Subject: Double gripper head for our lathe loaders

Hello,

We build gantry loaders for CNC lathes and lease many of them to job shops. We need a rotary dual three-jaw gripper, air-driven, for the end of the vertical ram: one gripper takes the finished part out of the chuck while the other holds the next blank. We'd take 500 a year and want to pay about €1,600 each.

The ram ends in a level flange with four M8 holes on 36 x 70 mm and two 8 mm dowels 70 mm apart, midway between the holes. At rest, one gripper must point straight down at the conveyor and the other level at the chuck. Swapping them, empty, should take 0.6 s. Each end of the movement must be settable by 5 degrees either way.

Each gripper carries 1 kg, centred 20 mm ahead of the jaws. Every jaw moves 5 mm, and at 6 bar the three together grip with 400 N. The turning part needs 5 N m at 6 bar, because blanks get pushed home off centre, and must take 320 N square to its axis at its base.

The lathe doors are tight. Without fingers, but with the jaws open, the turning part must stay inside a 200 mm circle, and the head must be no longer than 225 mm along its turning axis. The ram can carry 5 kg of head.

Shops run these for about half a million swings a year, in coolant and chips. Hoses and leads on our present heads get torn off, and we want that to end. Air is filtered, not oiled, 4 to 6 bar, through M5 fittings. At an emergency stop our check valves trap the air in the head's lines, and a held part must not fall.

Our fingers use two M5 screws 13.5 mm apart with a 3 mm key between them. Our switches are 4.8 mm round for the swing and 6.2 mm T-slot type for the jaws, with 3 mm leads.

Regards,
Purchasing, loader division

## Design

**Down and level, swapped by one turn**

One gripper points down and the other at the chuck, 90° apart. I put the turning axis on the bisector, 45° from both, so half a turn exchanges them. The block under the flange therefore needs a 45° face.

The load case for the drive is one full gripper and one empty. The blank's centre is 75 mm from the gripper's seat, which puts it 79.5 mm off the axis. At mid swing gravity asks 1 kg × 9.81 × sin 45° × 0.0795 m = 0.55 N m. The 5 N m for off-centre blanks governs.

| Choice | Option | Result |
|---|---|---|
| Turning axis | level, square to both grippers, 90° turn | one gripper reaches the chuck, but the other ends up pointing away from the conveyor |
| | on the bisector, 180° turn | chosen |
| Drive | one air rack | needs a 35 mm bore for the same torque: a body 10 mm thicker, and 590 N sideways on the pinion |
| | two air racks, 25 mm | chosen: 38 mm thick, and the driving tooth forces form a pure couple |
| Air to the grippers | four swinging hoses | the fault we were asked to end |
| | rotary union on the spindle | chosen: costs some friction, but all hoses stand still |

**Two racks in a 38 mm body**

Each 25 mm piston pushes 0.6 MPa × 491 mm² = 295 N. On a pinion of 22 teeth, module 1, the pair gives 2 × 295 × 11 mm = 6.5 N m. Bores of 20 mm would give 4.1 N m before friction, which is too little. I estimate 1.4 N m for seals, union and bearings, leaving about 5.1 N m.

Half a turn moves each rack 34.6 mm. Drilled galleries join the top of each cylinder to the foot of the other, so both racks push in both directions.

The teeth overlap by about 14 mm. With a Lewis factor of 0.33, 295 N gives 295 / (13.7 × 1 × 0.33) = 65 MPa at the pinion's tooth root. Hardening is there for wear.

**Stopping half a million times a year**

Slowing and stopping are separate jobs. Each rack meets a shock absorber for its last 9.8 mm, or 51°. That damping costs time: 129° at 300°/s and 51° at half that on average would take 0.77 s, so the head turns at (129 + 2 × 51) / 0.6 = 385°/s. Two blanks then hold about 0.3 J, and the drive adds 6.5 N m × 0.89 rad = 5.8 J. The absorber takes 20 J. Spread over 9.8 mm, 6.1 J means about 620 N, all of it sideways on the pinion; its peak on teeth and bearings must be worked out before release.

The final position comes from a hardened lug against a set screw, 35 mm off the axis: 6.5 N m / 0.035 m = 186 N. At the normal end the absorber has 2.2 mm in hand and the rack is 1.7 mm from the foot of its bore. Setting the stop 5° further uses 1 mm of each.

**Spindle, bearings and air**

Hub, teeth, both journals and the union's tail are one steel piece, so there is no key to work loose. A sealed 40 x 52 x 7 bearing under the table takes thrust both ways. A 17 x 26 x 5 bearing floats at the back, 36 mm behind it.

With 320 N applied 14 mm ahead of the table face, the rear bearing sees 320 × 34.5 / 36 = 307 N and the front one 627 N. The front bearing is rated 3.4 kN.

The 17 mm tail turns in the block between five O-rings, with four rings of air between them. Four 3 mm ducts carry the air through pinion and table to the bracket and grippers. A 7.5 mm way beside them takes the four switch leads, which twist in the middle instead of swinging outside.

**Two grippers on one roof**

The bracket is a roof with two 45° seats. Each 64 mm gripper stands 37.5 mm down its slope, which leaves 7.8 mm between the two bodies at the ridge.

Both grippers are the same piece. A second dowel slot lets it fit either seat, so one set-up runs 1,000 a year, which serves the price.

**Turning air into grip**

A 40 mm piston with a 14 mm stem pulls 0.6 × (1257 − 154) = 660 N. A 32 mm piston would pull 390 N, below target before any friction. The piston draws a three-armed wedge whose hooks run at 45° in the jaws, so the jaws move as far as the piston, less 0.2 × √2 = 0.28 mm for the play in the hooks. With 5 mm of piston they would move only 4.7 mm, so the piston moves 5.3 mm. That leaves 0.2 mm between the wedge and the centre cover. A slower ramp would grip harder but needs more stroke and a longer gripper.

**Making 500**

At this volume I machine from bar, tube and plate. The exception is the body, which gets its own extrusion die: its undercut switch grooves run full length, and 500 bodies use about 67 m.

| Pieces | Material | Process | What it asks of the shape |
|---|---|---|---|
| Rotary body | aluminium 6061-T6 | solid extrusion, milled, deep-drilled, hard anodised | constant section, bores from one end |
| Absorber cap, mounting block, bracket, stop bar | aluminium 6061-T6 | milled, anodised | flat seats, straight drillings |
| Bearing retainer, table, gripper piston, rear cover | aluminium 6061-T6 | turned, anodised | round, two chuckings |
| Rack piston | stainless 420 | turned, teeth cut and hardened | round outside, one toothed flat |
| Pinion | 42CrMo4 | turned, teeth cut and hardened, journals ground, nickel plated | necks beside the teeth |
| Stop lug | C45 | milled, hardened, nickel plated | plain striking faces |
| Gripper body | aluminium 7075-T6 | turned, milled, hard anodised | slots open at the rim |
| Base jaw, wedge | 16MnCr5 | milled, case-hardened, ground | room for the wheel's corners |
| Centre cover | stainless 304 | laser cut, countersunk | flat |

Bought parts include the absorbers, bearings, 31 O-rings, wear rings, magnets, circlips, dowels, plugs and screws.

**Putting it together and getting back in**

1. Seal the racks, slide them in, and hold them at mid stroke with a gauge.
2. Lower the pinion into mesh, press on the rear bearing, then fit retainer and table.
3. Fit cap and absorbers, then the block over the pinion's tail, then the stop bar.
4. Bolt on the bracket with its lug, then the two finished grippers.

A gripper comes off with three screws from the front, and its rear cover is held by a circlip. The union's seals are reached by taking off the stop bar and the block.

**Check against the brief**

| Target | Verdict |
|---|---|
| Flange, fingers, M5 fittings, switches | met: M8 on 36 x 70 mm, 8 mm dowels 70 mm apart; finger screws 13.5 mm apart, 3 mm key; six M5 ports; grooves of 5 and 6.5 mm for the 4.8 and 6.2 mm switches |
| One gripper down, one level | met: axis at 45°, each gripper 45° off it |
| Ends settable by 5° | met; just over 0.7 mm left at the bore's foot |
| 5 mm a jaw | not shown: 5.3 − 0.28 = 5.02 mm leaves 0.02 mm for tolerances; piston stroke and hook play need limits that keep 5 mm |
| 200 mm circle | met: 178 mm with jaws open |
| 225 mm length | met: 202 mm with jaws open |
| 5 kg | met by estimate: 4.3 kg |
| 320 N at the base | front bearing met: 627 N against 3.4 kN; rear bearing to be worked out with the absorber's push, then tested with the whole head |
| 1 kg in each gripper | to be tested; gravity needs 0.55 N m |
| 5 N m at 6 bar | to be tested; the estimate of 5.1 leaves almost nothing spare, and if it falls short the bores must grow |
| 400 N grip | to be tested; needs 60 percent of the piston's 660 N, so friction in hooks and guides has to be calculated first |
| Swap in 0.6 s | not shown at 385°/s; (129 + 2 × 51) / 385 = 0.6 s leaves nothing spare for valve and run-up, so the speed must rise or the damped 51° shrink |
| Work at 4 bar, unoiled | to be tested; 4.3 N m before friction, with only the grease from assembly |
| Half a million swings a year, coolant and chips | to be tested |
| No torn hoses or leads | no hose moves; the leads' twisting is to be tested |
| Part held at emergency stop | missed if a line or a piston's seal leaks; to be tested once the grip no longer hangs on air alone |
| €1,600 | not costed, which must be done before release; identical grippers and the extruded body serve it |

One weak spot I can't accept: the grippers have no spring, so a leak behind the check valves slowly releases the part. Springs must push each piston shut and hold 1 kg on their own, even when trapped air has leaked past the piston to its larger rear face and opens the jaws with up to 0.6 × 154 = 92 N. The fingers' friction sets the force needed on top of that; if the springs lengthen the gripper, circle and length must be checked again.

Weak spots I accept: union and bracket add many seals and thin drilled walls, so every line is leak-tested.
One stays open until the 5 mm is shown: the wedge's hooks have 0.2 mm of play, which costs 0.28 mm of jaw travel at each reversal.

In the model that follows, the pistons still have no springs. I won't release it before they are in.

design.py (build123d, millimetres) builds the pieces and their assembly, and ends with product, the parts list, where each made piece names the folder of its shop programs. Its other words: bodies: what moves as one, the first standing still; joins: how the copies of a body hold; joints: a tree, each at 0 in the pose drawn; flexible: thin and springy; stops: copies that meet at the end of a range; loops: pins that close a linkage; couples: gears, screws, belts and cables; followers: pushed along until they touch; cables: drawn only; order: each copy with the way it comes from, and how far; show: about six seconds of the product at work; stands: false if it is held, hung or bolted down; mounted: what a wall, door or bench holds; along: threaded on before the wire is fixed; part_of: the larger machine; yearly: how many are made in a year; spec: the ratings, loads, sizes and flows of such a product; drives: what moves each axis; tools: tool points with their payload; tolerances: datums, sizes and fits that matter, by piece. Part 1 of 2:

FILE: design.py
"""Rotary dual three-jaw gripper: an air-driven hand for the gantry that loads a lathe.

The swivel unit's pieces are drawn with Z along the swivel axis, toward the grippers, from the body's broad face; Y points to the
absorbers. A gripper's pieces are drawn with Z along its own axis, from its seat, and one jaw on +X. The jaws stand shut and the head at mid swing.
"""
import math
from collections import namedtuple

from build123d import *


# ---------------------------------------------------------------- holes
Tap = namedtuple("Tap", "d depth drilled point lead", defaults=(140, 0.3))  # metric thread, its depth, the core drill's depth and point, the lead-in
Ream = namedtuple("Ream", "d depth drilled")  # an H7 hole, its depth, the depth of the drill before it
PITCH = {3: 0.5, 4: 0.7, 5: 0.8, 6: 1, 8: 1.25, 10: 1.5, 14: 1.5}
CORE = {3: 2.5, 4: 3.3, 5: 4.2, 6: 5, 8: 6.8, 10: 8.5, 14: 12.5}
CLEAR = {3: 3.4, 4: 4.5, 5: 5.5, 6: 6.4, 10: 10.5}
REAM_STOCK = 0.2
POINT = 140  # carbide drills
LEAD = 0.3  # lead-in of small holes
EDGE = 0.5  # chamfer of edges, and lead-in of seats
SLIP = 0.03  # play of a pilot in its recess
TIGHT = 0.01  # a k5 journal in its bearing
CLAMP_GAP = 0.15  # left open, so that the screws clamp a bearing's ring
SEAL_RAMP = 20  # degrees: the ramps that the rack, union and cover seals are pushed over
DOWEL, DOWEL_L = Ream(4, 5.5, 6.3), 10  # ISO 2338 4 x 10
BIG_DOWEL, BIG_DOWEL_L = Ream(5, 6.5, 7.3), 12  # ISO 2338 5 x 12
DOWEL_FLOAT = 1  # a pair of dowels meets a hole and a slot, this much longer than wide, that points at the hole
PORT = Tap(5, 5.5, 7)  # M5 air port
AIR_D = 3.2  # drilled air ways
FACE_SEAL, FACE_RECESS, FACE_RECESS_DEEP = (6, 1.5), 9, 1.2  # an O-ring where an air way crosses a joint, squeezed 20 percent
SEAL_GROOVE_W = 2  # for a cord of 1.5

# ---------------------------------------------------------------- rotary body
AXIS_HEIGHT = 84.2
BODY_W, BODY_T = 80, 38
BODY_LOW, BODY_HIGH = -72, 62
BODY_CHAMFER, SEAM_CHAMFER = 1.2, 0.3
BORE, BORE_X, BORE_Z = 25, 20, -22.5  # two blind cylinders
BORE_L, BORE_DRILL, BORE_DRILLED, BORE_LEAD, BORE_LEAD_ANGLE = 122, 24.6, 123, 0.4, 30
BYPASS_OFFSET, BYPASS_L = 1, 24  # each cylinder is widened toward the pinion, so that its lower seal goes in clear of the window
SUMP_D, SUMP_L = 12, 129.5  # the pilot hole under each cylinder takes its air
SWITCH_PITCH, SWITCH_D, SWITCH_MOUTH, SWITCH_SUNK = 7, 5, 4.2, 2.8  # grooves for round reed switches of 4.8 mm
GALLERY_X, GALLERY_Z = 33, -7.5
GALLERY_D, GALLERY_STEP, GALLERY_END_D = 5.8, 68, 5  # drilled from the cap face, in two steps
CROSS_Y, CROSS_Z = {1: -61.5, -1: -67}, -6.5  # by side: each gallery crosses to the foot of the other cylinder; spread for a wall of 2.5 between them
CROSS_D, CROSS_MOUTH = 3, 16  # the drilling steps down beyond its gallery
DROP_X, DROP_L = 17.5, 19
BALL_D, BALL_SUNK, BALL_SEAT, BALL_SEAT_L = 3.5, 1.85, 3.4, 4  # balls pressed into reamed seats plug the drillings
MOUNT_Y, MOUNT_CBORE, MOUNT_SUNK = 47.5, 17, 10.5  # two M10 screws
BAR_SCREW_X, BAR_TAP = 21, Tap(6, 7.5, 9, 180)
BAR_TAPS = {1: BAR_TAP, -1: BAR_TAP._replace(lead=0.9)}  # by end: the stop bar's pair, and a spare pair at the foot
BAR_DOWEL_X = 13  # the body has a hole for one and a slot for the other
SLEEVE_X, SLEEVE_Y, SLEEVE_D, SLEEVE_DEEP = 32, -34.5, 9, 2  # seats for centring sleeves
BIG_BORE, BIG_OD, BIG_W = 40, 52, 7  # ball bearing 61808-2RS: its seals keep coolant from balls and gears
BIG_SUNK = 3
RELIEF_D, RELIEF_DEEP = 48, 6.5
SMALL_BORE, SMALL_OD, SMALL_W = 17, 26, 5  # ball bearing 6803, the floating one: tight on the pinion, and its outer ring slides in a JS7 seat
RETAINER_PCD, RETAINER_TAP = 64, Tap(4, 7.2, 8.3)
BLOCK_DOWEL_Y = 25  # the body has a hole for one and a slot for the other
TIMING_X, TIMING_D = 30, 2  # a dimple under the retainer: the hub's dowel points at it as the pinion goes into mesh
CAP_FRONT_SCREW, CAP_REAR_SCREW = (10.5, -4.5), (5, -33.5)  # x and z
CAP_TAP = Tap(5, 8.8, 10.1)
CAP_DOWELS = [(side * 35, -33) for side in (1, -1)]  # the cap has a hole for one and a slot for the other

# ---------------------------------------------------------------- cap and absorbers
CAP_T = 12.5  # it seats on the body, metal to metal
CAP_HIGH = BODY_HIGH + CAP_T
CAP_SEAL, CAP_GROOVE_D = (26, 1.5), 29  # an O-ring round each cylinder, and the outside of its groove
CAP_NOTCH_W, CAP_NOTCH_DEEP = 10, 6
CAP_RECESS_W, CAP_RECESS_DEEP, CAP_RECESS_R = 12, 4.5, 3  # lets the switches into their grooves
CAP_AIR_X, CAP_AIR_Y = 28.5, 5  # the drilling from front to back, above the cap's underside
CAP_INLET_Z, CAP_RISER_X, CAP_RISER_L = -17, 32.5, 6  # risers from the cylinder and from the gallery
SIDE_PORT_Y, SIDE_PORT_Z = 6.5, -7.5
PLUG_D, PLUG_H, PLUG_L = 10, 1.7, 4
ABSORBER_X, ABSORBER_Z = 18, -19
ABSORBER_TAP = Tap(14, CAP_T, CAP_T, 180, EDGE)  # M14 x 1.5
ABSORBER_NOSE_Y, ABSORBER_L = 60.5, 65.5
ABSORBER_END_D, ABSORBER_END_L, ABSORBER_SLOT = 12, 11.5, 2
ABSORBER_STROKE, ABSORBER_ROD, ABSORBER_GUIDE, ABSORBER_TUBE, ABSORBER_PISTON = 12, 5, 6, 10, 4
NUT_AF, NUT_H, NUT_FLANGE, NUT_EDGE = 21, 12, 27, 2
Bonded = namedtuple("Bonded", "bore web outer t lip")
SEAL_M14 = Bonded(13.2, 17.3, 22, 1.5, 0.22)  # its lip fills the absorber's thread, so that no air follows it through the nut
SEAL_M6 = Bonded(6.7, 8.25, 11, 1, 0.15)  # under the piston bolt's head

# ---------------------------------------------------------------- racks, pinion, retainer and table
MODULE, TEETH, PRESSURE_ANGLE, BACKLASH = 1, 22, 20, 0.05
PITCH_R = MODULE * TEETH / 2
TIP_R, ROOT_R = PITCH_R + MODULE, PITCH_R - 1.25 * MODULE
RACK_D, RACK_L, RACK_GAPS, RACK_FLAT_L = 24.7, 82, 17, 56
RACK_LINE = BORE_X - PITCH_R  # from the rack's axis to its pitch line
RACK_SEAL, RACK_SEAL_ROOT, RACK_SEAL_AT, RACK_SEAL_W = (20.5, 2.5), 20.6, 2.5, 3.3  # O-ring, squeezed 12 percent, and its groove from the rack's end
WEAR_BORE, WEAR_OD, WEAR_W, WEAR_AT, WEAR_GROOVE_W = 22, 24.94, 4, 7.8, 4.2
RACK_MAGNET, RACK_MAGNET_SUNK = (6, 3), 3.6
GLUE_GAP = 0.1
SETTING_R, SETTING_TAP = 6, Tap(4, 6, 8)  # opposite the teeth: a gauge on the cap's dowels holds each rack by it, teeth inward and at mid stroke
BIG_FRONT, SMALL_FRONT = BIG_W - BIG_SUNK, SMALL_W - BODY_T
HUB_FRONT, HUB_FLANGE_D, HUB_FLANGE_T = 7, 43.6, 2.5  # hub, teeth and both journals are one piece
HUB_BACK = -BIG_SUNK - HUB_FLANGE_T
HUB_PCD, HUB_TAP = 32, Tap(4, 7.8, 9.2)  # four M4 screws and a dowel
NECK_D, TEETH_FRONT, TEETH_BACK, TOOTH_CHAMFER, PINION_BACK = 19, -16, -32, 1.2, -63
LEAD_WAY, LEAD_WAY_X = 7.5, 3.5  # through pinion, table and bracket, for four switch leads of 3 mm
DUCT_D, DUCT_L, DUCT_SEAT = 3, 35.4, 3.45  # four air ducts beside it, drilled from both ends and plugged at the back
DUCT_FRONT_R, DUCT_FRONT_STEP, DUCT_BACK_R, DUCT_BACK_STEP = 6.25, 58, 5.25, 52  # radius, and degrees from duct to duct
DUCT_SEAL, DUCT_RECESS, DUCT_RECESS_DEEP = (3, 1), 5, 0.65  # O-rings on both sides of the table
DUCT_INLET, DUCT_INLET_SINK = 2, 2.6  # a cross hole from each duct to its ring in the block
RETAINER_D, RETAINER_T, RETAINER_CBORE, RETAINER_SUNK = 76, 7, 8, 5
LIP_D, LIP_LOW = 44.4, 4.5  # the retainer's lip keeps chips from the bearing's seal
INDEX_DEEP = 0.3  # a line across each side of the retainer's rim
TABLE_D, TABLE_BACK, TABLE_FACE = 75, 9, 21
TABLE_RECESS, TABLE_RECESS_DEEP = 35, 3
TABLE_WELL = TABLE_FACE - TABLE_RECESS_DEEP
TABLE_CBORE, TABLE_SCREW_SEAT, TABLE_FLOOR = 8, 12.5, HUB_FRONT + CLAMP_GAP
TABLE_DOWEL_X = 27.5
BRACKET_PCD, BRACKET_SCREW_ANGLES = 56, (60, 90)  # two M6 screws under each gripper, clear of its air passages
TABLE_TAP = Tap(6, TABLE_FACE - TABLE_BACK, TABLE_FACE - TABLE_BACK, 180)

# ---------------------------------------------------------------- bracket and stops
BRACKET_W, BRACKET_L, BRACKET_TOP = 74, 103, 65.5
SEAT_APEX, SEAT_ANGLE, SEAT_OFFSET = 75, 45, 37.5  # the two seats meet on the axis; a gripper stands so far down its slope
CROSS_BORE, CROSS_BORE_Z = 21, 44
AXIAL_BORE, AXIAL_FLOOR = 33, 37
APEX_SLOT_W, APEX_SLOT_FLOOR, BRIDGE_X, WINDOW_FLOOR, WINDOW_R = 8, 57.5, 24.5, 52, 3
SIDE_TAP_Y, SIDE_TAP_Z, SIDE_TAP = 9.5, 56.5, Tap(4, 6.5, 8)
SPIGOT_H = TABLE_RECESS_DEEP - CLAMP_GAP
BRACKET_CBORE, BRACKET_SCREW_SEAT = 10.6, 35
PASSAGE_D, PASSAGE_END, WELL_D = 3.5, 25, 5  # each slanted passage starts in a ball-shaped well, square to its drill
LEAD_MOUTH_Z, LEAD_MOUTH = 35, 2  # a wide chamfer for the leads, in the floor of the cross bore
SEAT_TAP = Tap(5, 9.3, 15.5)  # runs out in the cross bore or the base
LUG_HALF, LUG_IN, LUG_T, LUG_CLEAR = 33, 27.5, 15, 77
LUG_SCREW_X, LUG_SCREW_Y, LUG_CBORE, LUG_SUNK = 24.5, 45, 9.5, 5.5
LUG_TAP = Tap(5, 12, 12, 180)  # through the bracket at both ends
LUG_DOWEL_X, LUG_DOWEL_Y = 15, 42.5  # the lug has a hole for one and a slot for the other
FLAG_CBORE, FLAG_SUNK, FLAG_TAP = 10.6, 3, Tap(6, LUG_T, LUG_T, 180)  # a screw head for a proximity switch
BAR = 17  # square
BAR_CBORE, BAR_SUNK = 12, 7
STOP_X, STOP_L, STOP_TAP = 35, 45, Tap(6, BAR, BAR, 180)
SWING = 90

# ---------------------------------------------------------------- mounting block
BLOCK_L, BLOCK_PLATE, BLOCK_T = 119, 10, 48  # the right slope mirrors the left, without its holes
NOTCH_W, NOTCH_FLOOR = 44, 31
GANTRY_ROW, GANTRY_Y, GANTRY_PITCH = 27, 35, 18  # the dowel hole up the slope, the two rows, the M8 holes either side
GANTRY_SIDE, GANTRY_TAP, GANTRY_DOWEL = -1, Tap(8, 12, 14), Ream(8, 10, 11)
BLOCK_TAP = Tap(10, 20, 23, POINT, EDGE)
UNION_D, UNION_BORE, UNION_LEAD = SMALL_BORE - SLIP, 17.1, 0.4  # the pinion's tail turns in the block as a four-way rotary union
UNION_SEAL, UNION_GROOVE_D, UNION_GROOVE_W = (17, 1.5), 19.6, 1.9  # five O-rings, squeezed 12 percent
UNION_FIRST, UNION_PITCH, AIR_RING_D, AIR_RING_W = 2.5, 5, 21, 1.5  # between each two lies a ring of air
UNION_PORT_R, UNION_SCALLOP_D, UNION_SCALLOP_R = 14, 16, 6  # the drilling from each M5 port ends on this radius, where a scallop opens it into its ring
UNION_PORT_SPLAY = 45  # all four ports lie on the side away from the gantry, so that their fittings clear its flange
BLOCK_RELIEF_D, BLOCK_RELIEF_DEEP = 27, 0.5  # end room for both rings of the rear bearing

# ---------------------------------------------------------------- gripper
GRIPPER_D, GRIPPER_H, GRIPPER_CHAMFER = 64, 52, (3, 2)
GRIPPER_TURN = {"A": -120, "B": 120}  # on its seat: the side ports of both face one way
BOLT_PCD, BOLT_NOTCH_W, BOLT_SEAT, BOLT_ANGLE = 54.5, 10, 42, 60
GROOVE_W, GROOVE_FLOOR, GROOVE_SPLAY = 6.5, 25, 21  # either side of two of the screws
GROOVE_MOUTH, GROOVE_H = 5.3, 5.5  # the usual T-slot for cylinder switches (type 8): a switch of 6.2 mm slides in, and its screw jacks it against the lips
GROOVE_ANGLES = [side * BOLT_ANGLE + way * GROOVE_SPLAY for side in (1, -1) for way in (1, -1)]
PORT_SPLAY, SPOT_D, SPOT_FLOOR = 22, 12, 30.5
FRONT_PORT, REAR_PORT = (180 - PORT_SPLAY, 30.5), (180 + PORT_SPLAY, 10)  # angle and height
PORT_DRILL, PORT_END, PORT_DROP_R, PORT_DROP_D, PORT_PLUG_SUNK = 2.5, 16, 17, 3, 0.3
CYLINDER, CEILING = 40, 27
COVER_BORE, COVER_SHOULDER, COVER_LEAD = 42, 8.5, 0.15
COVER_RAMP = 0.4  # a side, for a squeeze of 0.3: the cover's seal is led in at the mouth and again behind the circlip's groove, over rounded edges (ISO 3601-2)
MOUTH_D, MOUTH_END, CYLINDER_START = 41.1, 11.5, 13  # the piston's seal passes the air holes free, then a 20 degree lead-in
RING_GROOVE, RING_AT, RING_SLOT, RING_T = 44.5, 2, 1.85, 1.75  # DIN 472 42 x 1.75
STEM_BORE, STEM_SEAL, STEM_GROOVE_D, STEM_GROOVE_AT = 14, (14, 1.5), 16.55, 28.7  # squeezed 13 percent
HUB_POCKET, POCKET_FLOOR, POCKET_END, POCKET_R = 18, 32.5, 26, 4  # room for the wedge
SLOT_W, FOOT_SLOT_W, SLOT_FLOOR, SLOT_ROOF = 10, 17.5, 38, 46
ROOF_CHAMFER = 0.4  # clears the corner that the wheel leaves between a jaw's neck and shoulder
FEED_R, FEED_SPLAY, FEED_D = 26.5, 19, 2.5  # air comes up the wall from the seat
SCALLOP_D, SCALLOP_R, SCALLOP_SPLAY, SCALLOP_H = 18, 17.5, 12, 2  # and breaks into the cylinder's ends
FEEDS = {1: COVER_SHOULDER, -1: CEILING - SCALLOP_H}  # by side: the underside of its scallop
SEAT_DOWEL_R, SEAT_DOWEL_ANGLE = 27, 135  # one dowel between the feeds and one off the screws' pattern: a gripper goes on one way only
CENTRE_D, CENTRE_T, CENTRE_PLAY, CENTRE_PCD, CENTRE_SINK = 34, 2.5, 0.3, 25, 6.8
CENTRE_TAP, CENTRE_HEAD = Tap(3, 6.3, 7.3), 6.72  # ISO 10642 M3
JAW_STROKE = 5.3  # the piston's too; the play in the hooks takes 0.28 of it from the jaws
JAW_IN, JAW_OUT, JAW_TOP = 9.5, 35, 55
JAW_PLAY, FOOT_PLAY, FOOT_CHAMFER = 0.08, 0.3, 0.8
FINGER_HOLES, FINGER_TAP, FINGER_KEY_W, FINGER_KEY_DEEP = (15.5, 29), Tap(5, 7, 8.8), 3, 2.5
RAMP_ANGLE, RAMP_APEX = 45, 57.5  # the three ramps meet on the axis
HOOK_T, HOOK_PLAY, HOOK_SLOT_W, THROAT_W = 3, 0.2, 10.2, 5  # the throat clears the corners that the wheel leaves beside the wedge's web
ARM_W, WEB_W, ARM_LOW, ARM_HIGH, WEDGE_D, CROTCH_R = 9.6, 4, 33, 44, 44, 10
UNDERCUT_D, UNDERCUT_H, UNDERCUT_END = 10, 4.5, 24  # the grooves behind each T-head, and their end up the ramp
STEM_D, STEM_END, STEM_TAP = 13.94, 20, Tap(6, 8.6, 10.5)
PISTON_D, PISTON_LOW, PISTON_HIGH, PISTON_BOSS_D = 39.9, 12, 21, 20
PISTON_BOSS = CEILING - JAW_STROKE
PISTON_CBORE, PISTON_SEAT = 13, 16
PISTON_SEAL, PISTON_SEAL_ROOT, PISTON_SEAL_W = (35.5, 2.5), 35.6, 3.3  # squeezed 12 percent
PISTON_MAGNET, PISTON_MAGNET_R = (6, 4), 13.5  # one behind each switch groove, like poles forward
PIN_D, PIN_L, PIN_R, PIN_IN_PISTON = 1.5, 8, 5.2, 2.4  # ISO 8752 1.5 x 8
COVER_D, COVER_SEAL, COVER_GROOVE_D, COVER_BOSS_D, COVER_WELL, COVER_WELL_FLOOR = 41.94, (39.5, 1.5), 39.6, 28, 14, 8
COVER_BACK = RING_AT + RING_SLOT
COVER_SEAL_Z = 6.5  # its whole groove lies beyond the second ramp
PULLER_R, PULLER_TAP = 10.5, Tap(3, 4, 5.5)  # two blind threads to draw the rear cover out

BASE = (Align.CENTER, Align.CENTER, Align.MIN)
SIDES = (1, -1)


def polar(r, angle):
    return r * math.cos(math.radians(angle)), r * math.sin(math.radians(angle))


def ramp_length(rise):
    return rise / math.tan(math.radians(SEAL_RAMP))


CAP_SCREWS = [(side * x, z) for x, z in (CAP_FRONT_SCREW, CAP_REAR_SCREW) for side in SIDES]
BLOCK_DOWELS = [(0, side * BLOCK_DOWEL_Y) for side in SIDES]
BAR_DOWELS = [(side * BAR_DOWEL_X, MOUNT_Y) for side in SIDES]
LUG_DOWELS = [(side * LUG_DOWEL_X, -LUG_DOWEL_Y) for side in SIDES]
RETAINER_SCREWS = [polar(RETAINER_PCD / 2, 45 + 90 * k) for k in range(4)]
HUB_SCREWS = [polar(HUB_PCD / 2, 45 + 90 * k) for k in range(4)]
HUB_DOWEL = (HUB_PCD / 2, 0)
DUCTS_FRONT = [polar(DUCT_FRONT_R, 180 + (k - 1.5) * DUCT_FRONT_STEP) for k in range(4)]
DUCT_ANGLES = [180 + (k - 1.5) * DUCT_BACK_STEP for k in range(4)]
DUCTS_BACK = [polar(DUCT_BACK_R, angle) for angle in DUCT_ANGLES]
UNION_SEALS = [-UNION_FIRST - k * UNION_PITCH for k in range(5)]  # heights from the block's face
AIR_RINGS = [z - UNION_PITCH / 2 for z in UNION_SEALS[:-1]]
UNION_PORT_ANGLES = 2 * [side * UNION_PORT_SPLAY for side in SIDES]
BRACKET_SCREWS = [polar(BRACKET_PCD / 2, side * angle) for side in SIDES for angle in BRACKET_SCREW_ANGLES]
BOLTS = [polar(BOLT_PCD / 2, BOLT_ANGLE + 120 * k) for k in range(3)]
CENTRE_SCREWS = [polar(CENTRE_PCD / 2, BOLT_ANGLE + 120 * k) for k in range(3)]
GRIPPER_DOWELS = [polar(SEAT_DOWEL_R, side * SEAT_DOWEL_ANGLE) for side in (0, *SIDES)]
PISTON_MAGNETS = [polar(PISTON_MAGNET_R, angle) for angle in GROOVE_ANGLES]
RAMP = Plane((0, 0, RAMP_APEX), x_dir=(0, 1, 0), z_dir=(math.sin(math.radians(RAMP_ANGLE)), 0, math.cos(math.radians(RAMP_ANGLE))))  # Y runs up the ramp
RAMP_ZERO = RAMP_APEX * math.sin(math.radians(RAMP_ANGLE))  # from the ramp's point nearest the seat's centre up to its apex


def facing(origin, normal):
    """The place of a hole or screw in a face with that outward normal."""
    return Plane(origin, z_dir=normal).location


def pointing(origin, target, normal):
    """The place of a slot in a face with that outward normal, with X toward the target."""
    return Plane(origin, x_dir=Vector(target) - Vector(origin), z_dir=normal).location


def radial(angle, r, z):
    return facing((*polar(r, angle), z), (*polar(1, angle), 0))


def seat(name):
    """A gripper's seat on the bracket, with X toward the apex."""
    side = 1 if name == "A" else -1
    run, rise = polar(1, SEAT_ANGLE)
    return Plane((0, side * SEAT_OFFSET * run, SEAT_APEX - SEAT_OFFSET * rise), x_dir=(0, -side * run, rise), z_dir=(0, side * rise, run))


def seat_feeds(name):
    """Where a gripper's two air feeds lie on its seat, in the order of FEEDS."""
    return [polar(FEED_R, GRIPPER_TURN[name] + side * FEED_SPLAY) for side in FEEDS]


def seat_dowels(name):
    """Under a gripper's dowel hole and one of its two slots: the other would lie too near the apex."""
    turn = GRIPPER_TURN[name]
    return [polar(SEAT_DOWEL_R, turn + angle) for angle in (0, math.copysign(SEAT_DOWEL_ANGLE, turn))]


DUCT_OF = {"A": (1, 0), "B": (3, 2)}  # the duct that opens each gripper, and the one that shuts it


def passages():
    """The four air passages of the bracket, each from the middle of its well to the end of its duct."""
    return [(seat(name).from_local_coords((*feed, -FACE_RECESS_DEEP)), Vector(*DUCTS_FRONT[duct], PASSAGE_END))
            for name, ducts in DUCT_OF.items() for feed, duct in zip(seat_feeds(name), ducts)]


def slope(side):
    """A slope of the mounting block, from its lower edge, with X up the slope."""
    run, rise = polar(1, SEAT_ANGLE)
    return Plane((side * BODY_W / 2, 0, -BLOCK_PLATE), x_dir=(-side * run, 0, -rise), z_dir=(side * rise, 0, -run))


def union_ports():
    """The grippers' four ports in the block, each with the length of its drilling: A's pair in the plain slope, B's in the notch's floor."""
    faces = 2 * [slope(-GANTRY_SIDE)] + 2 * [Plane((0, 0, -NOTCH_FLOOR), z_dir=(0, 0, -1))]
    ends = [face.to_local_coords(Vector(*polar(UNION_PORT_R, angle), z)) for face, angle, z in zip(faces, UNION_PORT_ANGLES, AIR_RINGS)]
    return [(face.location * Pos(end.X, end.Y), AIR_RING_W - end.Z) for face, end in zip(faces, ends)]


def broken(*corners):
    """An outline of square corners; a third number chamfers that corner."""
    points = []
    for k, corner in enumerate(corners):
        here = Vector(corner[:2])
        if len(corner) == 2:
            points.append(corner)
            continue
        for other in (corners[k - 1], corners[(k + 1) % len(corners)]):
            end = here + (Vector(other[:2]) - here).normalized() * corner[2]
            points.append((round(end.X, 4), round(end.Y, 4)))
    return points


def section(*corners):
    """The half section of a round piece, as radius and height."""
    with BuildSketch(Plane.XZ) as half:
        Polygon(*broken(*corners), align=None)
    return half.sketch


class Bore(BasePartObject):
    """A hole down from each location, in steps of (diameter, depth), with a lead-in and the last drill's point."""

    def __init__(self, *steps, lead=0, lead_angle=45, point=180, above=0):
        mouth, last = steps[0][0] / 2 + lead, steps[-1]
        outline, depth = [(0, above), (mouth, above), (mouth, 0)], lead / math.tan(math.radians(lead_angle))
        for d, end in steps:
            if end > depth:
                outline += [(d / 2, -depth), (d / 2, -end)]
                depth = end
        outline.append((0, -depth - (last[0] / 2 / math.tan(math.radians(point / 2)) if point < 180 else 0)))
        wire = Wire.make_polygon([(r, 0, z) for r, z in dict.fromkeys(outline)])
        super().__init__(Solid.revolve(Face(wire), 360, Axis.Z), mode=Mode.SUBTRACT)


class Tapped(Bore):
    def __init__(self, tap):
        super().__init__((tap.d, tap.depth), (CORE[tap.d], tap.drilled), lead=tap.lead, point=tap.point)


class Reamed(Bore):
    def __init__(self, ream):
        super().__init__((ream.d, ream.depth), (ream.d - REAM_STOCK, ream.drilled), lead=LEAD, point=POINT)


class Slotted(BasePartObject):
    """A dowel's slot down from each location, with a lead-in: its flanks locate, and along X the dowel is free."""

    def __init__(self, ream):
        with BuildPart() as slot:
            with BuildSketch(Plane.XY.offset(-LEAD)):
                SlotCenterToCenter(DOWEL_FLOAT, ream.d + SLIP + 2 * LEAD)
            extrude(amount=2 * LEAD)
            chamfer(slot.faces().sort_by(Axis.Z)[0].edges(), LEAD)
            with BuildSketch():
                SlotCenterToCenter(DOWEL_FLOAT, ream.d + SLIP)
            extrude(amount=-ream.depth)
        super().__init__(slot.part, mode=Mode.SUBTRACT)


# ================================================================ made pieces of the swivel unit
def housing_outline():
    """The outline that body and cap share, as x and z."""
    x = BODY_W / 2
    return broken((x, 0, BODY_CHAMFER), (-x, 0, BODY_CHAMFER), (-x, -BODY_T, EDGE), (x, -BODY_T, EDGE))


def switch_grooves():
    with BuildSketch() as grooves:
        for side in SIDES:
            heights = [BORE_Z + way * SWITCH_PITCH / 2 for way in SIDES]
            with Locations(*[(side * (BODY_W / 2 - SWITCH_SUNK), z) for z in heights]):
                Circle(SWITCH_D / 2)
            with Locations(*[(side * BODY_W / 2, z) for z in heights]):
                Rectangle(2 * SWITCH_SUNK, SWITCH_MOUTH)
    return grooves.sketch


def make_rotary_body():
    ramp = BYPASS_L / 2 + ramp_length(2 * BYPASS_OFFSET)
    with BuildPart() as bypass:
        revolve(section((0, -ramp), (BORE / 2 - 2 * BYPASS_OFFSET, -ramp), (BORE / 2, -BYPASS_L / 2), (BORE / 2, BYPASS_L / 2), (BORE / 2 - 2 * BYPASS_OFFSET, ramp), (0, ramp)), axis=Axis.Z)
    with BuildPart() as body:
        with BuildSketch(Plane.XZ.offset(-BODY_HIGH)):
            Polygon(*housing_outline(), align=None)
        extrude(amount=BODY_HIGH - BODY_LOW)
        chamfer([edge for face in body.faces().filter_by(Axis.Y) for edge in face.edges()], SEAM_CHAMFER)
        extrude(Plane.XZ.offset(-BODY_HIGH) * switch_grooves(), amount=BODY_HIGH - BODY_LOW, mode=Mode.SUBTRACT)
        with Locations(*[facing((side * BORE_X, BODY_HIGH, BORE_Z), (0, 1, 0)) for side in SIDES]):
            Bore((BORE, BORE_L), (BORE_DRILL, BORE_DRILLED), (SUMP_D, SUMP_L), lead=BORE_LEAD, lead_angle=BORE_LEAD_ANGLE, point=POINT)
        with Locations(*[facing((side * (BORE_X - BYPASS_OFFSET), 0, BORE_Z), (0, 1, 0)) for side in SIDES]):
            add(bypass.part, mode=Mode.SUBTRACT)
        with Locations(*[facing((x, BODY_HIGH, z), (0, 1, 0)) for x, z in CAP_SCREWS]):
            Tapped(CAP_TAP)
        with Locations(*[facing((x, BODY_HIGH, z), (0, 1, 0)) for x, z in CAP_DOWELS]):
            Reamed(DOWEL)
        Bore((BIG_OD, BIG_SUNK), (RELIEF_D, RELIEF_DEEP), (SMALL_OD, BODY_T), lead=EDGE)  # both bearing seats, in line
        with Locations(*RETAINER_SCREWS):
            Tapped(RETAINER_TAP)
        with Locations((TIMING_X, 0)):
            Cone(0, TIMING_D / 2, TIMING_D / 2, align=(Align.CENTER, Align.CENTER, Align.MAX), mode=Mode.SUBTRACT)
        with Locations((0, MOUNT_Y), (0, -MOUNT_Y)):
            Bore((MOUNT_CBORE, MOUNT_SUNK), (CLEAR[10], BODY_T), lead=EDGE)
        for end, tap in BAR_TAPS.items():
            with Locations(*[(side * BAR_SCREW_X, end * MOUNT_Y) for side in SIDES]):
                Tapped(tap)
        hole, slot = BAR_DOWELS
        with Locations(hole):
            Reamed(DOWEL)
        with Locations(pointing(slot, hole, (0, 0, 1))):
            Slotted(DOWEL)
        with Locations(*[(side * SLEEVE_X, SLEEVE_Y) for side in SIDES]):
            Bore((SLEEVE_D, SLEEVE_DEEP), lead=LEAD)
        for side, y in CROSS_Y.items():  # air down each gallery, and across to the foot of the far cylinder
            with Locations(facing((side * GALLERY_X, BODY_HIGH, GALLERY_Z), (0, 1, 0))):
                Bore((GALLERY_D, GALLERY_STEP), (GALLERY_END_D, BODY_HIGH - y + CROSS_D / 2), point=POINT)
            with Locations(facing((side * BODY_W / 2, y, CROSS_Z), (side, 0, 0))):
                Bore((BALL_SEAT, CROSS_MOUTH), (CROSS_D, BODY_W / 2 + DROP_X), point=POINT)
            with Locations((-side * DROP_X, y)):
                Bore((BALL_SEAT, BALL_SEAT_L), (AIR_D, DROP_L), point=POINT)
        with Locations(facing((0, 0, -BODY_T), (0, 0, -1))):
            Bore((SMALL_OD, 2 * EDGE), lead=EDGE)
        hole, slot = [(x, y, -BODY_T) for x, y in BLOCK_DOWELS]
        with Locations(facing(hole, (0, 0, -1))):
            Reamed(BIG_DOWEL)
        with Locations(pointing(slot, hole, (0, 0, -1))):
            Slotted(BIG_DOWEL)
    return body.part


def make_absorber_cap():
    """Its underside lies on y = 0."""
    under = (0, -1, 0)
    with BuildPart() as cap:
        with BuildSketch(Plane.XZ):
            Polygon(*housing_outline(), align=None)
        extrude(amount=-CAP_T)
        chamfer(cap.faces().sort_by(Axis.Y)[-1].edges(), SEAM_CHAMFER)
        with BuildSketch(Plane.XZ):
            with Locations(*[(side * BODY_W / 2, BORE_Z) for side in SIDES]):
                RectangleRounded(2 * CAP_RECESS_DEEP, CAP_RECESS_W, CAP_RECESS_R)
        extrude(amount=-CAP_T, mode=Mode.SUBTRACT)
        with BuildSketch(Plane.XZ):  # O-rings round both cylinders and both galleries
            with Locations(*[(side * BORE_X, BORE_Z) for side in SIDES]):
                Circle(CAP_GROOVE_D / 2)
                Circle(CAP_GROOVE_D / 2 - SEAL_GROOVE_W, mode=Mode.SUBTRACT)
            with Locations(*[(side * GALLERY_X, GALLERY_Z) for side in SIDES]):
                Circle(FACE_RECESS / 2)
        extrude(amount=-FACE_RECESS_DEEP, mode=Mode.SUBTRACT)
        with Locations(*[facing((side * ABSORBER_X, CAP_T, ABSORBER_Z), (0, 1, 0)) for side in SIDES]):
            Tapped(ABSORBER_TAP)
        with BuildSketch(Plane.XZ.offset(-CAP_T)):  # notches for the screw heads: one each in front, one for both behind
            x, z = CAP_FRONT_SCREW
            with Locations((x, 0), (-x, 0)):
                SlotCenterToCenter(-2 * z, CAP_NOTCH_W, rotation=90)
            x, z = CAP_REAR_SCREW
            with Locations((0, -BODY_T)):
                RectangleRounded(2 * x + CAP_NOTCH_W, 2 * (BODY_T + z) + CAP_NOTCH_W, CAP_NOTCH_W / 2)
        extrude(amount=CAP_NOTCH_DEEP, mode=Mode.SUBTRACT)
        with Locations(*[facing((x, 0, z), under) for x, z in CAP_SCREWS]):
            Bore((CLEAR[5], CAP_T - CAP_NOTCH_DEEP))
        hole, slot = [(x, 0, z) for x, z in CAP_DOWELS]
        with Locations(facing(hole, under)):
            Reamed(DOWEL)
        with Locations(pointing(slot, hole, under)):
            Slotted(DOWEL)
        for side in SIDES:  # each port reaches its own cylinder, and by the side port's drilling its gallery
            with Locations(facing((side * CAP_AIR_X, 0, CAP_INLET_Z), under), facing((side * CAP_RISER_X, 0, SIDE_PORT_Z), under)):
                Bore((AIR_D, CAP_RISER_L), point=POINT)
            with Locations((side * CAP_AIR_X, CAP_AIR_Y)):
                Bore((BALL_SEAT, BALL_SEAT_L), (AIR_D, BODY_T - PORT.drilled))
            with Locations(facing((side * CAP_AIR_X, CAP_AIR_Y, -BODY_T), (0, 0, -1))):
                Tapped(PORT)  # supply port M5
            with Locations(facing((side * BODY_W / 2, SIDE_PORT_Y, SIDE_PORT_Z), (side, 0, 0))):
                Tapped(PORT)
                Bore((AIR_D, BODY_W / 2 - CAP_AIR_X), point=POINT)
    return cap.part


def rack_grooves():
    """The grooves at one end of a rack: root diameter, distance from the end, width."""
    return [(RACK_SEAL_ROOT, RACK_SEAL_AT, RACK_SEAL_W), (WEAR_BORE, WEAR_AT, WEAR_GROOVE_W)]


def make_rack_piston():
    """Along Z, with its teeth toward +X."""
    flank = math.tan(math.radians(PRESSURE_ANGLE))
    gap = math.pi * MODULE / 4 + BACKLASH / 2
    with BuildPart() as rack:
        Cylinder(RACK_D / 2, RACK_L)
        chamfer(rack.edges().filter_by(GeomType.CIRCLE), EDGE)
        with BuildSketch(Plane.XZ):
            for root, at, width in rack_grooves():
                with Locations(*[(root / 2, end * (RACK_L / 2 - at - width / 2)) for end in SIDES]):
                    Rectangle(RACK_D - root, width, align=(Align.MIN, Align.CENTER))
        revolve(axis=Axis.Z, mode=Mode.SUBTRACT)
        with BuildSketch(Plane.XZ):
            with Locations((RACK_LINE + MODULE, 0)):
                Rectangle(RACK_D, RACK_FLAT_L, align=(Align.MIN, Align.CENTER))
            with Locations((RACK_LINE, 0)), GridLocations(0, math.pi * MODULE, 1, RACK_GAPS):
                tip, root = gap + MODULE * flank, gap - 1.25 * MODULE * flank
                Polygon((MODULE, -tip), (MODULE, tip), (-1.25 * MODULE, root), (-1.25 * MODULE, -root), align=None)
        extrude(amount=RACK_D, both=True, mode=Mode.SUBTRACT)
        with Locations(facing((-RACK_D / 2, 0, 0), (-1, 0, 0))):
            Bore((RACK_MAGNET[0] + GLUE_GAP, RACK_MAGNET_SUNK))
        with Locations((-SETTING_R, 0, RACK_L / 2)):
            Tapped(SETTING_TAP)
    return rack.part


def pinion_teeth():
    """Involute teeth, one of them on +X."""
    base = PITCH_R * math.cos(math.radians(PRESSURE_ANGLE))
    involute = lambda r: math.degrees(math.tan(math.acos(base / r)) - math.acos(base / r))
    half = lambda r: 90 / TEETH - math.degrees(BACKLASH / 2 / PITCH_R) + involute(PITCH_R) - involute(r)
    radii = [base + (TIP_R + EDGE / 5 - base) * k / 5 for k in range(6)]
    with BuildSketch() as tooth:
        with BuildLine():
            for side in SIDES:
                Spline(*[polar(r, side * half(r)) for r in radii])
                Polyline((0, 0), polar(base, side * half(base)))
            Line(*[polar(radii[-1], side * half(radii[-1])) for side in SIDES])
        make_face()
    with BuildSketch() as wheel:
        Circle(ROOT_R)
        with PolarLocations(0, TEETH):
            add(tooth.sketch)
    return wheel.sketch


def pinion_outside(stock=0):
    """From the hub to the tail, with that much a side on the ground journals."""
    pilot, big, small, tail = (d / 2 + stock for d in (BIG_BORE - SLIP, BIG_BORE + TIGHT, SMALL_BORE + TIGHT, UNION_D))
    flange, neck = HUB_FLANGE_D / 2, NECK_D / 2
    return [(pilot, HUB_FRONT, EDGE + stock), (pilot, BIG_FRONT + EDGE), (big, BIG_FRONT), (big, -BIG_SUNK), (flange, -BIG_SUNK), (flange, HUB_BACK, LEAD),
            (neck, HUB_BACK), (neck, TEETH_FRONT), (TIP_R, TEETH_FRONT), (TIP_R, TEETH_BACK, TOOTH_CHAMFER), (neck, TEETH_BACK), (neck, SMALL_FRONT),
            (small, SMALL_FRONT), (small, -BODY_T), (tail, -BODY_T - EDGE), (tail, PINION_BACK + ramp_length(UNION_LEAD + stock)), (UNION_D / 2 - UNION_LEAD, PINION_BACK)]


def make_pinion():
    down = (0, 0, -1)
    with BuildPart() as gaps:
        with Locations((0, 0, TEETH_BACK)):
            Cylinder(TIP_R + 1, TEETH_FRONT - TEETH_BACK, align=BASE)
        extrude(Plane.XY.offset(TEETH_BACK) * pinion_teeth(), amount=TEETH_FRONT - TEETH_BACK, mode=Mode.SUBTRACT)
    with BuildPart() as pinion:
        revolve(section((0, HUB_FRONT), *pinion_outside(), (0, PINION_BACK)), axis=Axis.Z)
        add(gaps.part, mode=Mode.SUBTRACT)
        with Locations((LEAD_WAY_X, 0, HUB_FRONT), facing((LEAD_WAY_X, 0, PINION_BACK), down)):
            Bore((LEAD_WAY, (HUB_FRONT - PINION_BACK) / 2), lead=LEAD)
        with Locations((0, 0, HUB_FRONT)):
            with Locations(*DUCTS_FRONT):
                Bore((DUCT_RECESS, DUCT_RECESS_DEEP), (DUCT_D, DUCT_L), point=POINT)
            with Locations(*HUB_SCREWS):
                Tapped(HUB_TAP)
            with Locations(HUB_DOWEL):
                Reamed(DOWEL)
        with Locations(*[facing((x, y, PINION_BACK), down) for x, y in DUCTS_BACK]):
            Bore((DUCT_SEAT, BALL_D), (DUCT_D, DUCT_L), point=POINT)
        with Locations(*[radial(angle, UNION_D / 2, z - BODY_T) for angle, z in zip(DUCT_ANGLES, AIR_RINGS)]):
            Bore((DUCT_INLET, UNION_D / 2 - DUCT_BACK_R), lead=(DUCT_INLET_SINK - DUCT_INLET) / 2)
    return pinion.part


RETAINER_SECTION = [(BIG_OD / 2, CLAMP_GAP, EDGE), (RETAINER_D / 2, CLAMP_GAP, LEAD), (RETAINER_D / 2, RETAINER_T, EDGE), (LIP_D / 2, RETAINER_T, LEAD), (LIP_D / 2, LIP_LOW),
                    (RELIEF_D / 2, LIP_LOW), (RELIEF_D / 2, BIG_FRONT), (BIG_OD / 2, BIG_FRONT)]


def make_bearing_retainer():
    with BuildPart() as retainer:
        revolve(section(*RETAINER_SECTION), axis=Axis.Z)
        with Locations((0, 0, RETAINER_T)), Locations(*RETAINER_SCREWS):
            Bore((RETAINER_CBORE, RETAINER_SUNK), (CLEAR[4], RETAINER_T))
        with BuildSketch():
            with PolarLocations(RETAINER_D / 2, 2):
                RegularPolygon(INDEX_DEEP, 4)
        extrude(amount=RETAINER_T, mode=Mode.SUBTRACT)
    return retainer.part


TABLE_SECTION = [(BIG_BORE / 2, BIG_FRONT, LEAD), (HUB_FLANGE_D / 2, BIG_FRONT), (HUB_FLANGE_D / 2, TABLE_BACK), (TABLE_D / 2, TABLE_BACK, EDGE), (TABLE_D / 2, TABLE_FACE, EDGE),
                 (TABLE_RECESS / 2, TABLE_FACE, EDGE), (TABLE_RECESS / 2, TABLE_WELL), (0, TABLE_WELL), (0, TABLE_FLOOR), (BIG_BORE / 2, TABLE_FLOOR)]


def make_table():
    with BuildPart() as table:
        revolve(section(*TABLE_SECTION), axis=Axis.Z)
        with Locations((0, 0, TABLE_FACE)):
            with Locations(*HUB_SCREWS):
                Bore((TABLE_CBORE, TABLE_FACE - TABLE_SCREW_SEAT), (CLEAR[HUB_TAP.d], TABLE_FACE - TABLE_FLOOR))
            with Locations(*BRACKET_SCREWS):
                Tapped(TABLE_TAP)
            with Locations((TABLE_DOWEL_X, 0)):
                Reamed(BIG_DOWEL)
        with Locations((0, 0, TABLE_WELL)):
            with Locations(*DUCTS_FRONT):
                Bore((DUCT_RECESS, DUCT_RECESS_DEEP), (DUCT_D, TABLE_WELL - TABLE_FLOOR))
            with Locations((LEAD_WAY_X, 0)):
                Bore((LEAD_WAY, TABLE_WELL - TABLE_FLOOR), lead=LEAD)
        with Locations(facing((LEAD_WAY_X, 0, TABLE_FLOOR), (0, 0, -1))):
            Bore((LEAD_WAY, 2 * LEAD), lead=LEAD)
        with Locations(facing((*HUB_DOWEL, TABLE_FLOOR), (0, 0, -1))):
            Reamed(DOWEL)
    return table.part


def bracket_outline():
    """The side of the bracket, as y and z."""
    half = [(BRACKET_L / 2, TABLE_FACE), (BRACKET_L / 2, SEAT_APEX - BRACKET_L / 2), (SEAT_APEX - BRACKET_TOP, BRACKET_TOP)]
    return half + [(-y, z) for y, z in reversed(half)]


def make_bracket():
    down, spigot_end = (0, 0, -1), TABLE_FACE - SPIGOT_H
    with BuildPart() as feed:  # an O-ring's recess, with the well in its floor
        with BuildSketch(Plane.XZ):
            with Locations((0, -FACE_RECESS_DEEP)):
                Circle(WELL_D / 2)
                Rectangle(FACE_RECESS, WELL_D, align=(Align.CENTER, Align.MIN))
            split(bisect_by=Plane.YZ)
        revolve(axis=Axis.Z)
    with BuildPart() as bracket:
        with BuildSketch(Plane.YZ):
            Polygon(*bracket_outline(), align=None)
            with Locations((0, CROSS_BORE_Z)):
                Circle(CROSS_BORE / 2, mode=Mode.SUBTRACT)
            with Locations((0, APEX_SLOT_FLOOR)):
                Rectangle(APEX_SLOT_W, BRACKET_TOP, align=(Align.CENTER, Align.MIN), mode=Mode.SUBTRACT)
        extrude(amount=BRACKET_W / 2, both=True)
        with BuildSketch(Plane.XY.offset(WINDOW_FLOOR)):  # the slot's ends open into the cross bore
            with Locations(*[(side * BRACKET_W / 2, 0) for side in SIDES]):
                RectangleRounded(BRACKET_W - 2 * BRIDGE_X, APEX_SLOT_W, WINDOW_R)
        extrude(amount=APEX_SLOT_FLOOR - WINDOW_FLOOR, mode=Mode.SUBTRACT)
        chamfer([edge for face in bracket.faces().filter_by(Axis.X) if abs(face.center().X) > BRIDGE_X + 1 for edge in face.edges()], EDGE)
        revolve(section((0, TABLE_FACE), (0, spigot_end), ((TABLE_RECESS - SLIP) / 2, spigot_end, EDGE), ((TABLE_RECESS - SLIP) / 2, TABLE_FACE)), axis=Axis.Z)
        with Locations((0, 0, BRACKET_TOP)):
            Bore((AXIAL_BORE, BRACKET_TOP - AXIAL_FLOOR))
        with Locations(*[facing((a * BRACKET_W / 2, b * SIDE_TAP_Y, SIDE_TAP_Z), (a, 0, 0)) for a in SIDES for b in SIDES]):
            Tapped(SIDE_TAP)
        with Locations((0, 0, BRACKET_TOP)), Locations(*BRACKET_SCREWS):
            Bore((BRACKET_CBORE, BRACKET_TOP - BRACKET_SCREW_SEAT), (CLEAR[6], BRACKET_TOP - TABLE_FACE))
        with Locations(facing((LEAD_WAY_X, 0, spigot_end), down)):
            Bore((LEAD_WAY, 2 * LEAD), lead=LEAD)
        with Locations((LEAD_WAY_X, 0, LEAD_MOUTH_Z)):
            Bore((LEAD_WAY, LEAD_MOUTH_Z - spigot_end), lead=LEAD_MOUTH, above=LEAD_MOUTH)
        with Locations(*[facing((x, y, spigot_end), down) for x, y in DUCTS_FRONT]):
            Bore((DUCT_D, PASSAGE_END - spigot_end + DUCT_D / 2), point=POINT)
        with Locations(facing((TABLE_DOWEL_X, 0, TABLE_FACE), down)):
            Reamed(BIG_DOWEL)
        with Locations(*[facing((a * LUG_SCREW_X, b * LUG_SCREW_Y, TABLE_FACE), down) for a in SIDES for b in SIDES]):
            Tapped(LUG_TAP)
        with Locations(*[facing((x, y, TABLE_FACE), down) for x, y in LUG_DOWELS]):
            Reamed(DOWEL)
        for name in "AB":
            with Locations(seat(name).location):
                with Locations(*BOLTS):
                    Tapped(SEAT_TAP)
                with Locations(*seat_dowels(name)):
                    Reamed(DOWEL)
                with Locations(*seat_feeds(name)):
                    add(feed.part, mode=Mode.SUBTRACT)
        for mouth, end in passages():
            with Locations(facing(mouth, mouth - end)):
                Bore((PASSAGE_D, (mouth - end).length), point=118)
    return bracket.part


def lug_outline():
    with BuildSketch() as outline:
        with Locations((0, -LUG_IN)):
            Rectangle(2 * LUG_HALF, BRACKET_L / 2 - LUG_IN, align=(Align.CENTER, Align.MAX))
        chamfer(outline.vertices(), EDGE)
        Circle(LUG_CLEAR / 2, mode=Mode.SUBTRACT)  # passes round table and retainer
    return outline.sketch


def make_stop_lug():
    """Its seat lies on z = 0."""
    with BuildPart() as lug:
        extrude(lug_outline(), amount=-LUG_T)
        with Locations(*[facing((side * LUG_SCREW_X, -LUG_SCREW_Y, -LUG_T), (0, 0, -1)) for side in SIDES]):
            Bore((LUG_CBORE, LUG_SUNK), (CLEAR[5], LUG_T))
        with Locations(facing((0, -LUG_SCREW_Y, -LUG_T), (0, 0, -1))):
            Bore((FLAG_CBORE, FLAG_SUNK), (FLAG_TAP.d, FLAG_TAP.depth))
        hole, slot = LUG_DOWELS
        with Locations(hole):
            Reamed(DOWEL)
        with Locations(pointing(slot, hole, (0, 0, 1))):
            Slotted(DOWEL)
    return lug.part


def make_stop_bar():
    with BuildPart() as bar:
        Box(BODY_W, BAR, BAR, align=BASE)
        chamfer(bar.edges().filter_by(Axis.Z, reverse=True), EDGE)
        with Locations(*[(side * BAR_SCREW_X, 0, BAR) for side in SIDES]):
            Bore((BAR_CBORE, BAR_SUNK), (CLEAR[6], BAR), lead=EDGE)
        with Locations(*[facing((side * BAR_DOWEL_X, 0, 0), (0, 0, -1)) for side in SIDES]):
            Reamed(DOWEL)
        with Locations(*[facing((side * STOP_X, BAR / 2, BAR / 2), (0, 1, 0)) for side in SIDES]):
            Tapped(STOP_TAP)
    return bar.part

def make_mounting_block():
    """Its face against the rotary body lies on z = 0."""
    x = BODY_W / 2
    tip = x - (BLOCK_T - BLOCK_PLATE) / math.tan(math.radians(SEAT_ANGLE))
    with BuildPart() as block:
        with BuildSketch(Plane.XZ):
            Polygon((x, 0), (-x, 0), (-x, -BLOCK_PLATE), (-tip, -BLOCK_T), (tip, -BLOCK_T), (x, -BLOCK_PLATE), align=None)
        extrude(amount=BLOCK_L / 2, both=True)
        chamfer(block.faces().sort_by(Axis.Z)[-1].edges(), EDGE)
        with Locations((0, 0, -NOTCH_FLOOR)):
            Box(BODY_W, NOTCH_W, BLOCK_T, align=(Align.CENTER, Align.CENTER, Align.MAX), mode=Mode.SUBTRACT)
        with Locations(slope(GANTRY_SIDE).location), Locations((GANTRY_ROW, 0)):  # the gantry's face: four M8 and two 8 H7 dowel holes
            with GridLocations(2 * GANTRY_PITCH, 2 * GANTRY_Y, 2, 2):
                Tapped(GANTRY_TAP)
            with GridLocations(0, 2 * GANTRY_Y, 1, 2):
                Reamed(GANTRY_DOWEL)
        with Locations((0, MOUNT_Y), (0, -MOUNT_Y)):
            Tapped(BLOCK_TAP)
        with Locations(*BLOCK_DOWELS):
            Reamed(BIG_DOWEL)
        Bore((BLOCK_RELIEF_D, BLOCK_RELIEF_DEEP))
        with Locations((0, 0, -BLOCK_RELIEF_DEEP), facing((0, 0, -NOTCH_FLOOR), (0, 0, -1))):
            Bore((UNION_BORE, NOTCH_FLOOR / 2), lead=LEAD)
        with Locations(*[(0, 0, z) for z in UNION_SEALS]):
            Cylinder(UNION_GROOVE_D / 2, UNION_GROOVE_W, mode=Mode.SUBTRACT)
        for z, angle, (port, length) in zip(AIR_RINGS, UNION_PORT_ANGLES, union_ports()):  # each ring of air, and the way to it from its port
            with Locations((0, 0, z)):
                Cylinder(AIR_RING_D / 2, AIR_RING_W, mode=Mode.SUBTRACT)
                with Locations(polar(UNION_SCALLOP_R, angle)):
                    Cylinder(UNION_SCALLOP_D / 2, AIR_RING_W, mode=Mode.SUBTRACT)
            with Locations(port):
                Tapped(PORT)
                Bore((DUCT_D, length), point=POINT)
    return block.part


# ================================================================ made pieces of a gripper
GRIPPER_OUTSIDE = [(GRIPPER_D / 2, 0, LEAD), (GRIPPER_D / 2, GRIPPER_H - GRIPPER_CHAMFER[1]), (GRIPPER_D / 2 - GRIPPER_CHAMFER[0], GRIPPER_H)]
GRIPPER_FRONT = [(CENTRE_D / 2 + CENTRE_PLAY, GRIPPER_H), (CENTRE_D / 2 + CENTRE_PLAY, GRIPPER_H - CENTRE_T), (HUB_POCKET / 2, GRIPPER_H - CENTRE_T), (HUB_POCKET / 2, POCKET_FLOOR), (STEM_BORE / 2, POCKET_FLOOR, EDGE)]
GRIPPER_REAR = [(STEM_BORE / 2, CEILING), (CYLINDER / 2, CEILING), (CYLINDER / 2, CYLINDER_START), (MOUTH_D / 2, MOUTH_END), (MOUTH_D / 2, COVER_SHOULDER),
                (COVER_BORE / 2, COVER_SHOULDER), (COVER_BORE / 2, ramp_length(COVER_RAMP)), (COVER_BORE / 2 + COVER_RAMP, 0)]
SECOND_RAMP = [(COVER_BORE / 2 + COVER_RAMP, COVER_BACK), (COVER_BORE / 2, COVER_BACK + ramp_length(COVER_RAMP))]  # from the circlip's groove into the cover's seat


def make_gripper_body():
    with BuildPart() as body:
        revolve(section(*GRIPPER_OUTSIDE, *GRIPPER_FRONT, *GRIPPER_REAR), axis=Axis.Z)
        with BuildSketch(Plane.XZ):  # grooves for the circlip and the stem seal
            for d, z, width in ((RING_GROOVE, RING_AT, RING_SLOT), (STEM_GROOVE_D, STEM_GROOVE_AT, SEAL_GROOVE_W)):
                with Locations((0, z)):
                    Rectangle(d / 2, width, align=Align.MIN)
        revolve(axis=Axis.Z, mode=Mode.SUBTRACT)
        revolve(section(*SECOND_RAMP, (COVER_BORE / 2, COVER_BACK)), axis=Axis.Z, mode=Mode.SUBTRACT)
        for width, low, high in ((SLOT_W, SLOT_FLOOR, GRIPPER_H), (FOOT_SLOT_W, SLOT_FLOOR, SLOT_ROOF)):  # three T-slots
            with BuildSketch(Plane.XY.offset(low)):
                with PolarLocations(0, 3):
                    Rectangle(GRIPPER_D, width, align=(Align.MIN, Align.CENTER))
            extrude(amount=high - low, mode=Mode.SUBTRACT)
        for k in range(3):  # both edges of each slot's roof are chamfered
            with BuildSketch(Plane.YZ.rotated((0, 0, 120 * k))):
                with Locations((0, SLOT_ROOF)):
                    Trapezoid(SLOT_W + 2 * ROOF_CHAMFER, ROOF_CHAMFER, 45, align=(Align.CENTER, Align.MIN))
            extrude(amount=GRIPPER_D, mode=Mode.SUBTRACT)
        with BuildSketch(Plane.XY.offset(POCKET_FLOOR)):  # the wedge's arms go down between the guides
            with PolarLocations((POCKET_END - POCKET_R) / 2, 3):
                RectangleRounded(POCKET_END + POCKET_R, SLOT_W, POCKET_R)
        extrude(amount=SLOT_FLOOR - POCKET_FLOOR, mode=Mode.SUBTRACT)
        with BuildSketch():  # four T-slots for switches
            for angle in GROOVE_ANGLES:
                with PolarLocations(GROOVE_FLOOR, 1, angle):
                    Rectangle(GRIPPER_D / 2, GROOVE_MOUTH, align=(Align.MIN, Align.CENTER))
                    Rectangle(GROOVE_H, GROOVE_W, align=(Align.MIN, Align.CENTER))
        extrude(amount=GRIPPER_H, mode=Mode.SUBTRACT)
        with BuildSketch(Plane.XY.offset(BOLT_SEAT)):  # notches for the screw heads
            with PolarLocations((BOLT_PCD + BOLT_NOTCH_W) / 2, 3, BOLT_ANGLE):
                SlotCenterToCenter(BOLT_NOTCH_W, BOLT_NOTCH_W)
        extrude(amount=GRIPPER_H - BOLT_SEAT, mode=Mode.SUBTRACT)
        with Locations((0, 0, BOLT_SEAT)), Locations(*BOLTS):
            Bore((CLEAR[5], BOLT_SEAT))
        with Locations((0, 0, GRIPPER_H - CENTRE_T)), Locations(*CENTRE_SCREWS):
            Tapped(CENTRE_TAP)
        for angle, z in (FRONT_PORT, REAR_PORT):  # M5 side ports
            with Locations(radial(angle, GRIPPER_D / 2, z)):
                Bore((SPOT_D, GRIPPER_D / 2 - SPOT_FLOOR), (PORT_DRILL, GRIPPER_D / 2 - PORT_END), point=POINT)
            with Locations(radial(angle, SPOT_FLOOR, z)):
                Tapped(PORT)
        with Locations(facing((*polar(PORT_DROP_R, FRONT_PORT[0]), CEILING), (0, 0, -1))):
            Bore((PORT_DROP_D, FRONT_PORT[1] - CEILING), point=POINT)
        for side, z in FEEDS.items():
            with Locations(facing((*polar(FEED_R, side * FEED_SPLAY), 0), (0, 0, -1))):
                Bore((FEED_D, z + SCALLOP_H), point=POINT)
            with Locations((*polar(SCALLOP_R, side * SCALLOP_SPLAY), z)):
                Cylinder(SCALLOP_D / 2, SCALLOP_H, align=BASE, mode=Mode.SUBTRACT)
        hole, *slots = GRIPPER_DOWELS  # each seat uses the hole and one of the slots
        with Locations(facing(hole, (0, 0, -1))):
            Reamed(DOWEL)
        with Locations(*[pointing(slot, hole, (0, 0, -1)) for slot in slots]):
            Slotted(DOWEL)
    return body.part


def make_base_jaw():
    with BuildPart() as jaw:
        with BuildSketch(Plane.YZ.offset(JAW_IN)) as tee:
            with Locations((0, SLOT_FLOOR)):
                Rectangle(FOOT_SLOT_W - FOOT_PLAY, SLOT_ROOF - SLOT_FLOOR - JAW_PLAY, align=(Align.CENTER, Align.MIN))
                chamfer(tee.vertices().group_by(Axis.Y)[0], FOOT_CHAMFER)
                Rectangle(SLOT_W - JAW_PLAY, JAW_TOP - SLOT_FLOOR, align=(Align.CENTER, Align.MIN))
        extrude(amount=JAW_OUT - JAW_IN)
        with Locations((sum(FINGER_HOLES) / 2, 0, JAW_TOP)):  # a finger takes a 3 mm key and two M5 screws
            Box(FINGER_KEY_W, SLOT_W, 2 * FINGER_KEY_DEEP, mode=Mode.SUBTRACT)
        with Locations(*[(x, 0, JAW_TOP) for x in FINGER_HOLES]):
            Tapped(FINGER_TAP)
        with Locations(RAMP.location):  # the slanted T-slot that the wedge hooks into
            Box(HOOK_SLOT_W, 2 * RAMP_APEX, HOOK_T, align=(Align.CENTER, Align.CENTER, Align.MAX), mode=Mode.SUBTRACT)
            Box(THROAT_W, 2 * RAMP_APEX, 4 * HOOK_T, align=(Align.CENTER, Align.CENTER, Align.MAX), mode=Mode.SUBTRACT)
    return jaw.part


def wedge_outline(reach):
    with BuildSketch() as star:
        with PolarLocations(0, 3):
            Rectangle(reach, ARM_W, align=(Align.MIN, Align.CENTER))
        fillet(star.vertices().sort_by_distance((0, 0, 0))[:3], CROTCH_R)
    return star.sketch


def make_wedge():
    with BuildPart() as wedge:
        extrude(Plane.XY.offset(ARM_LOW) * wedge_outline(WEDGE_D), amount=ARM_HIGH - ARM_LOW)
        Cylinder(WEDGE_D / 2, ARM_HIGH, align=BASE, mode=Mode.INTERSECT)
        revolve(section((0, STEM_END), (STEM_D / 2, STEM_END, EDGE), (STEM_D / 2, ARM_LOW), (0, ARM_LOW)), axis=Axis.Z)
        for k in range(3):
            ramp = Plane(Rot(0, 0, 120 * k) * RAMP.location)
            with Locations(ramp.offset(-HOOK_PLAY / 2).location):
                Box(2 * ARM_W, 2 * RAMP_APEX, ARM_W, align=BASE, mode=Mode.SUBTRACT)
            with BuildSketch(ramp.offset(HOOK_PLAY / 2 - HOOK_T)):  # a groove in each flank leaves the T-head on its web
                with Locations(*[(side * (WEB_W + UNDERCUT_D) / 2, UNDERCUT_END - RAMP_ZERO - WEDGE_D / 2) for side in SIDES]):
                    SlotCenterToCenter(WEDGE_D, UNDERCUT_D, rotation=90)
            extrude(amount=-UNDERCUT_H, mode=Mode.SUBTRACT)
        with Locations(facing((0, 0, STEM_END), (0, 0, -1))):
            Tapped(STEM_TAP)
        with Locations(facing((PIN_R, 0, STEM_END), (0, 0, -1))):
            Bore((PIN_D, PIN_L - PIN_IN_PISTON + LEAD), point=POINT)
    return wedge.part
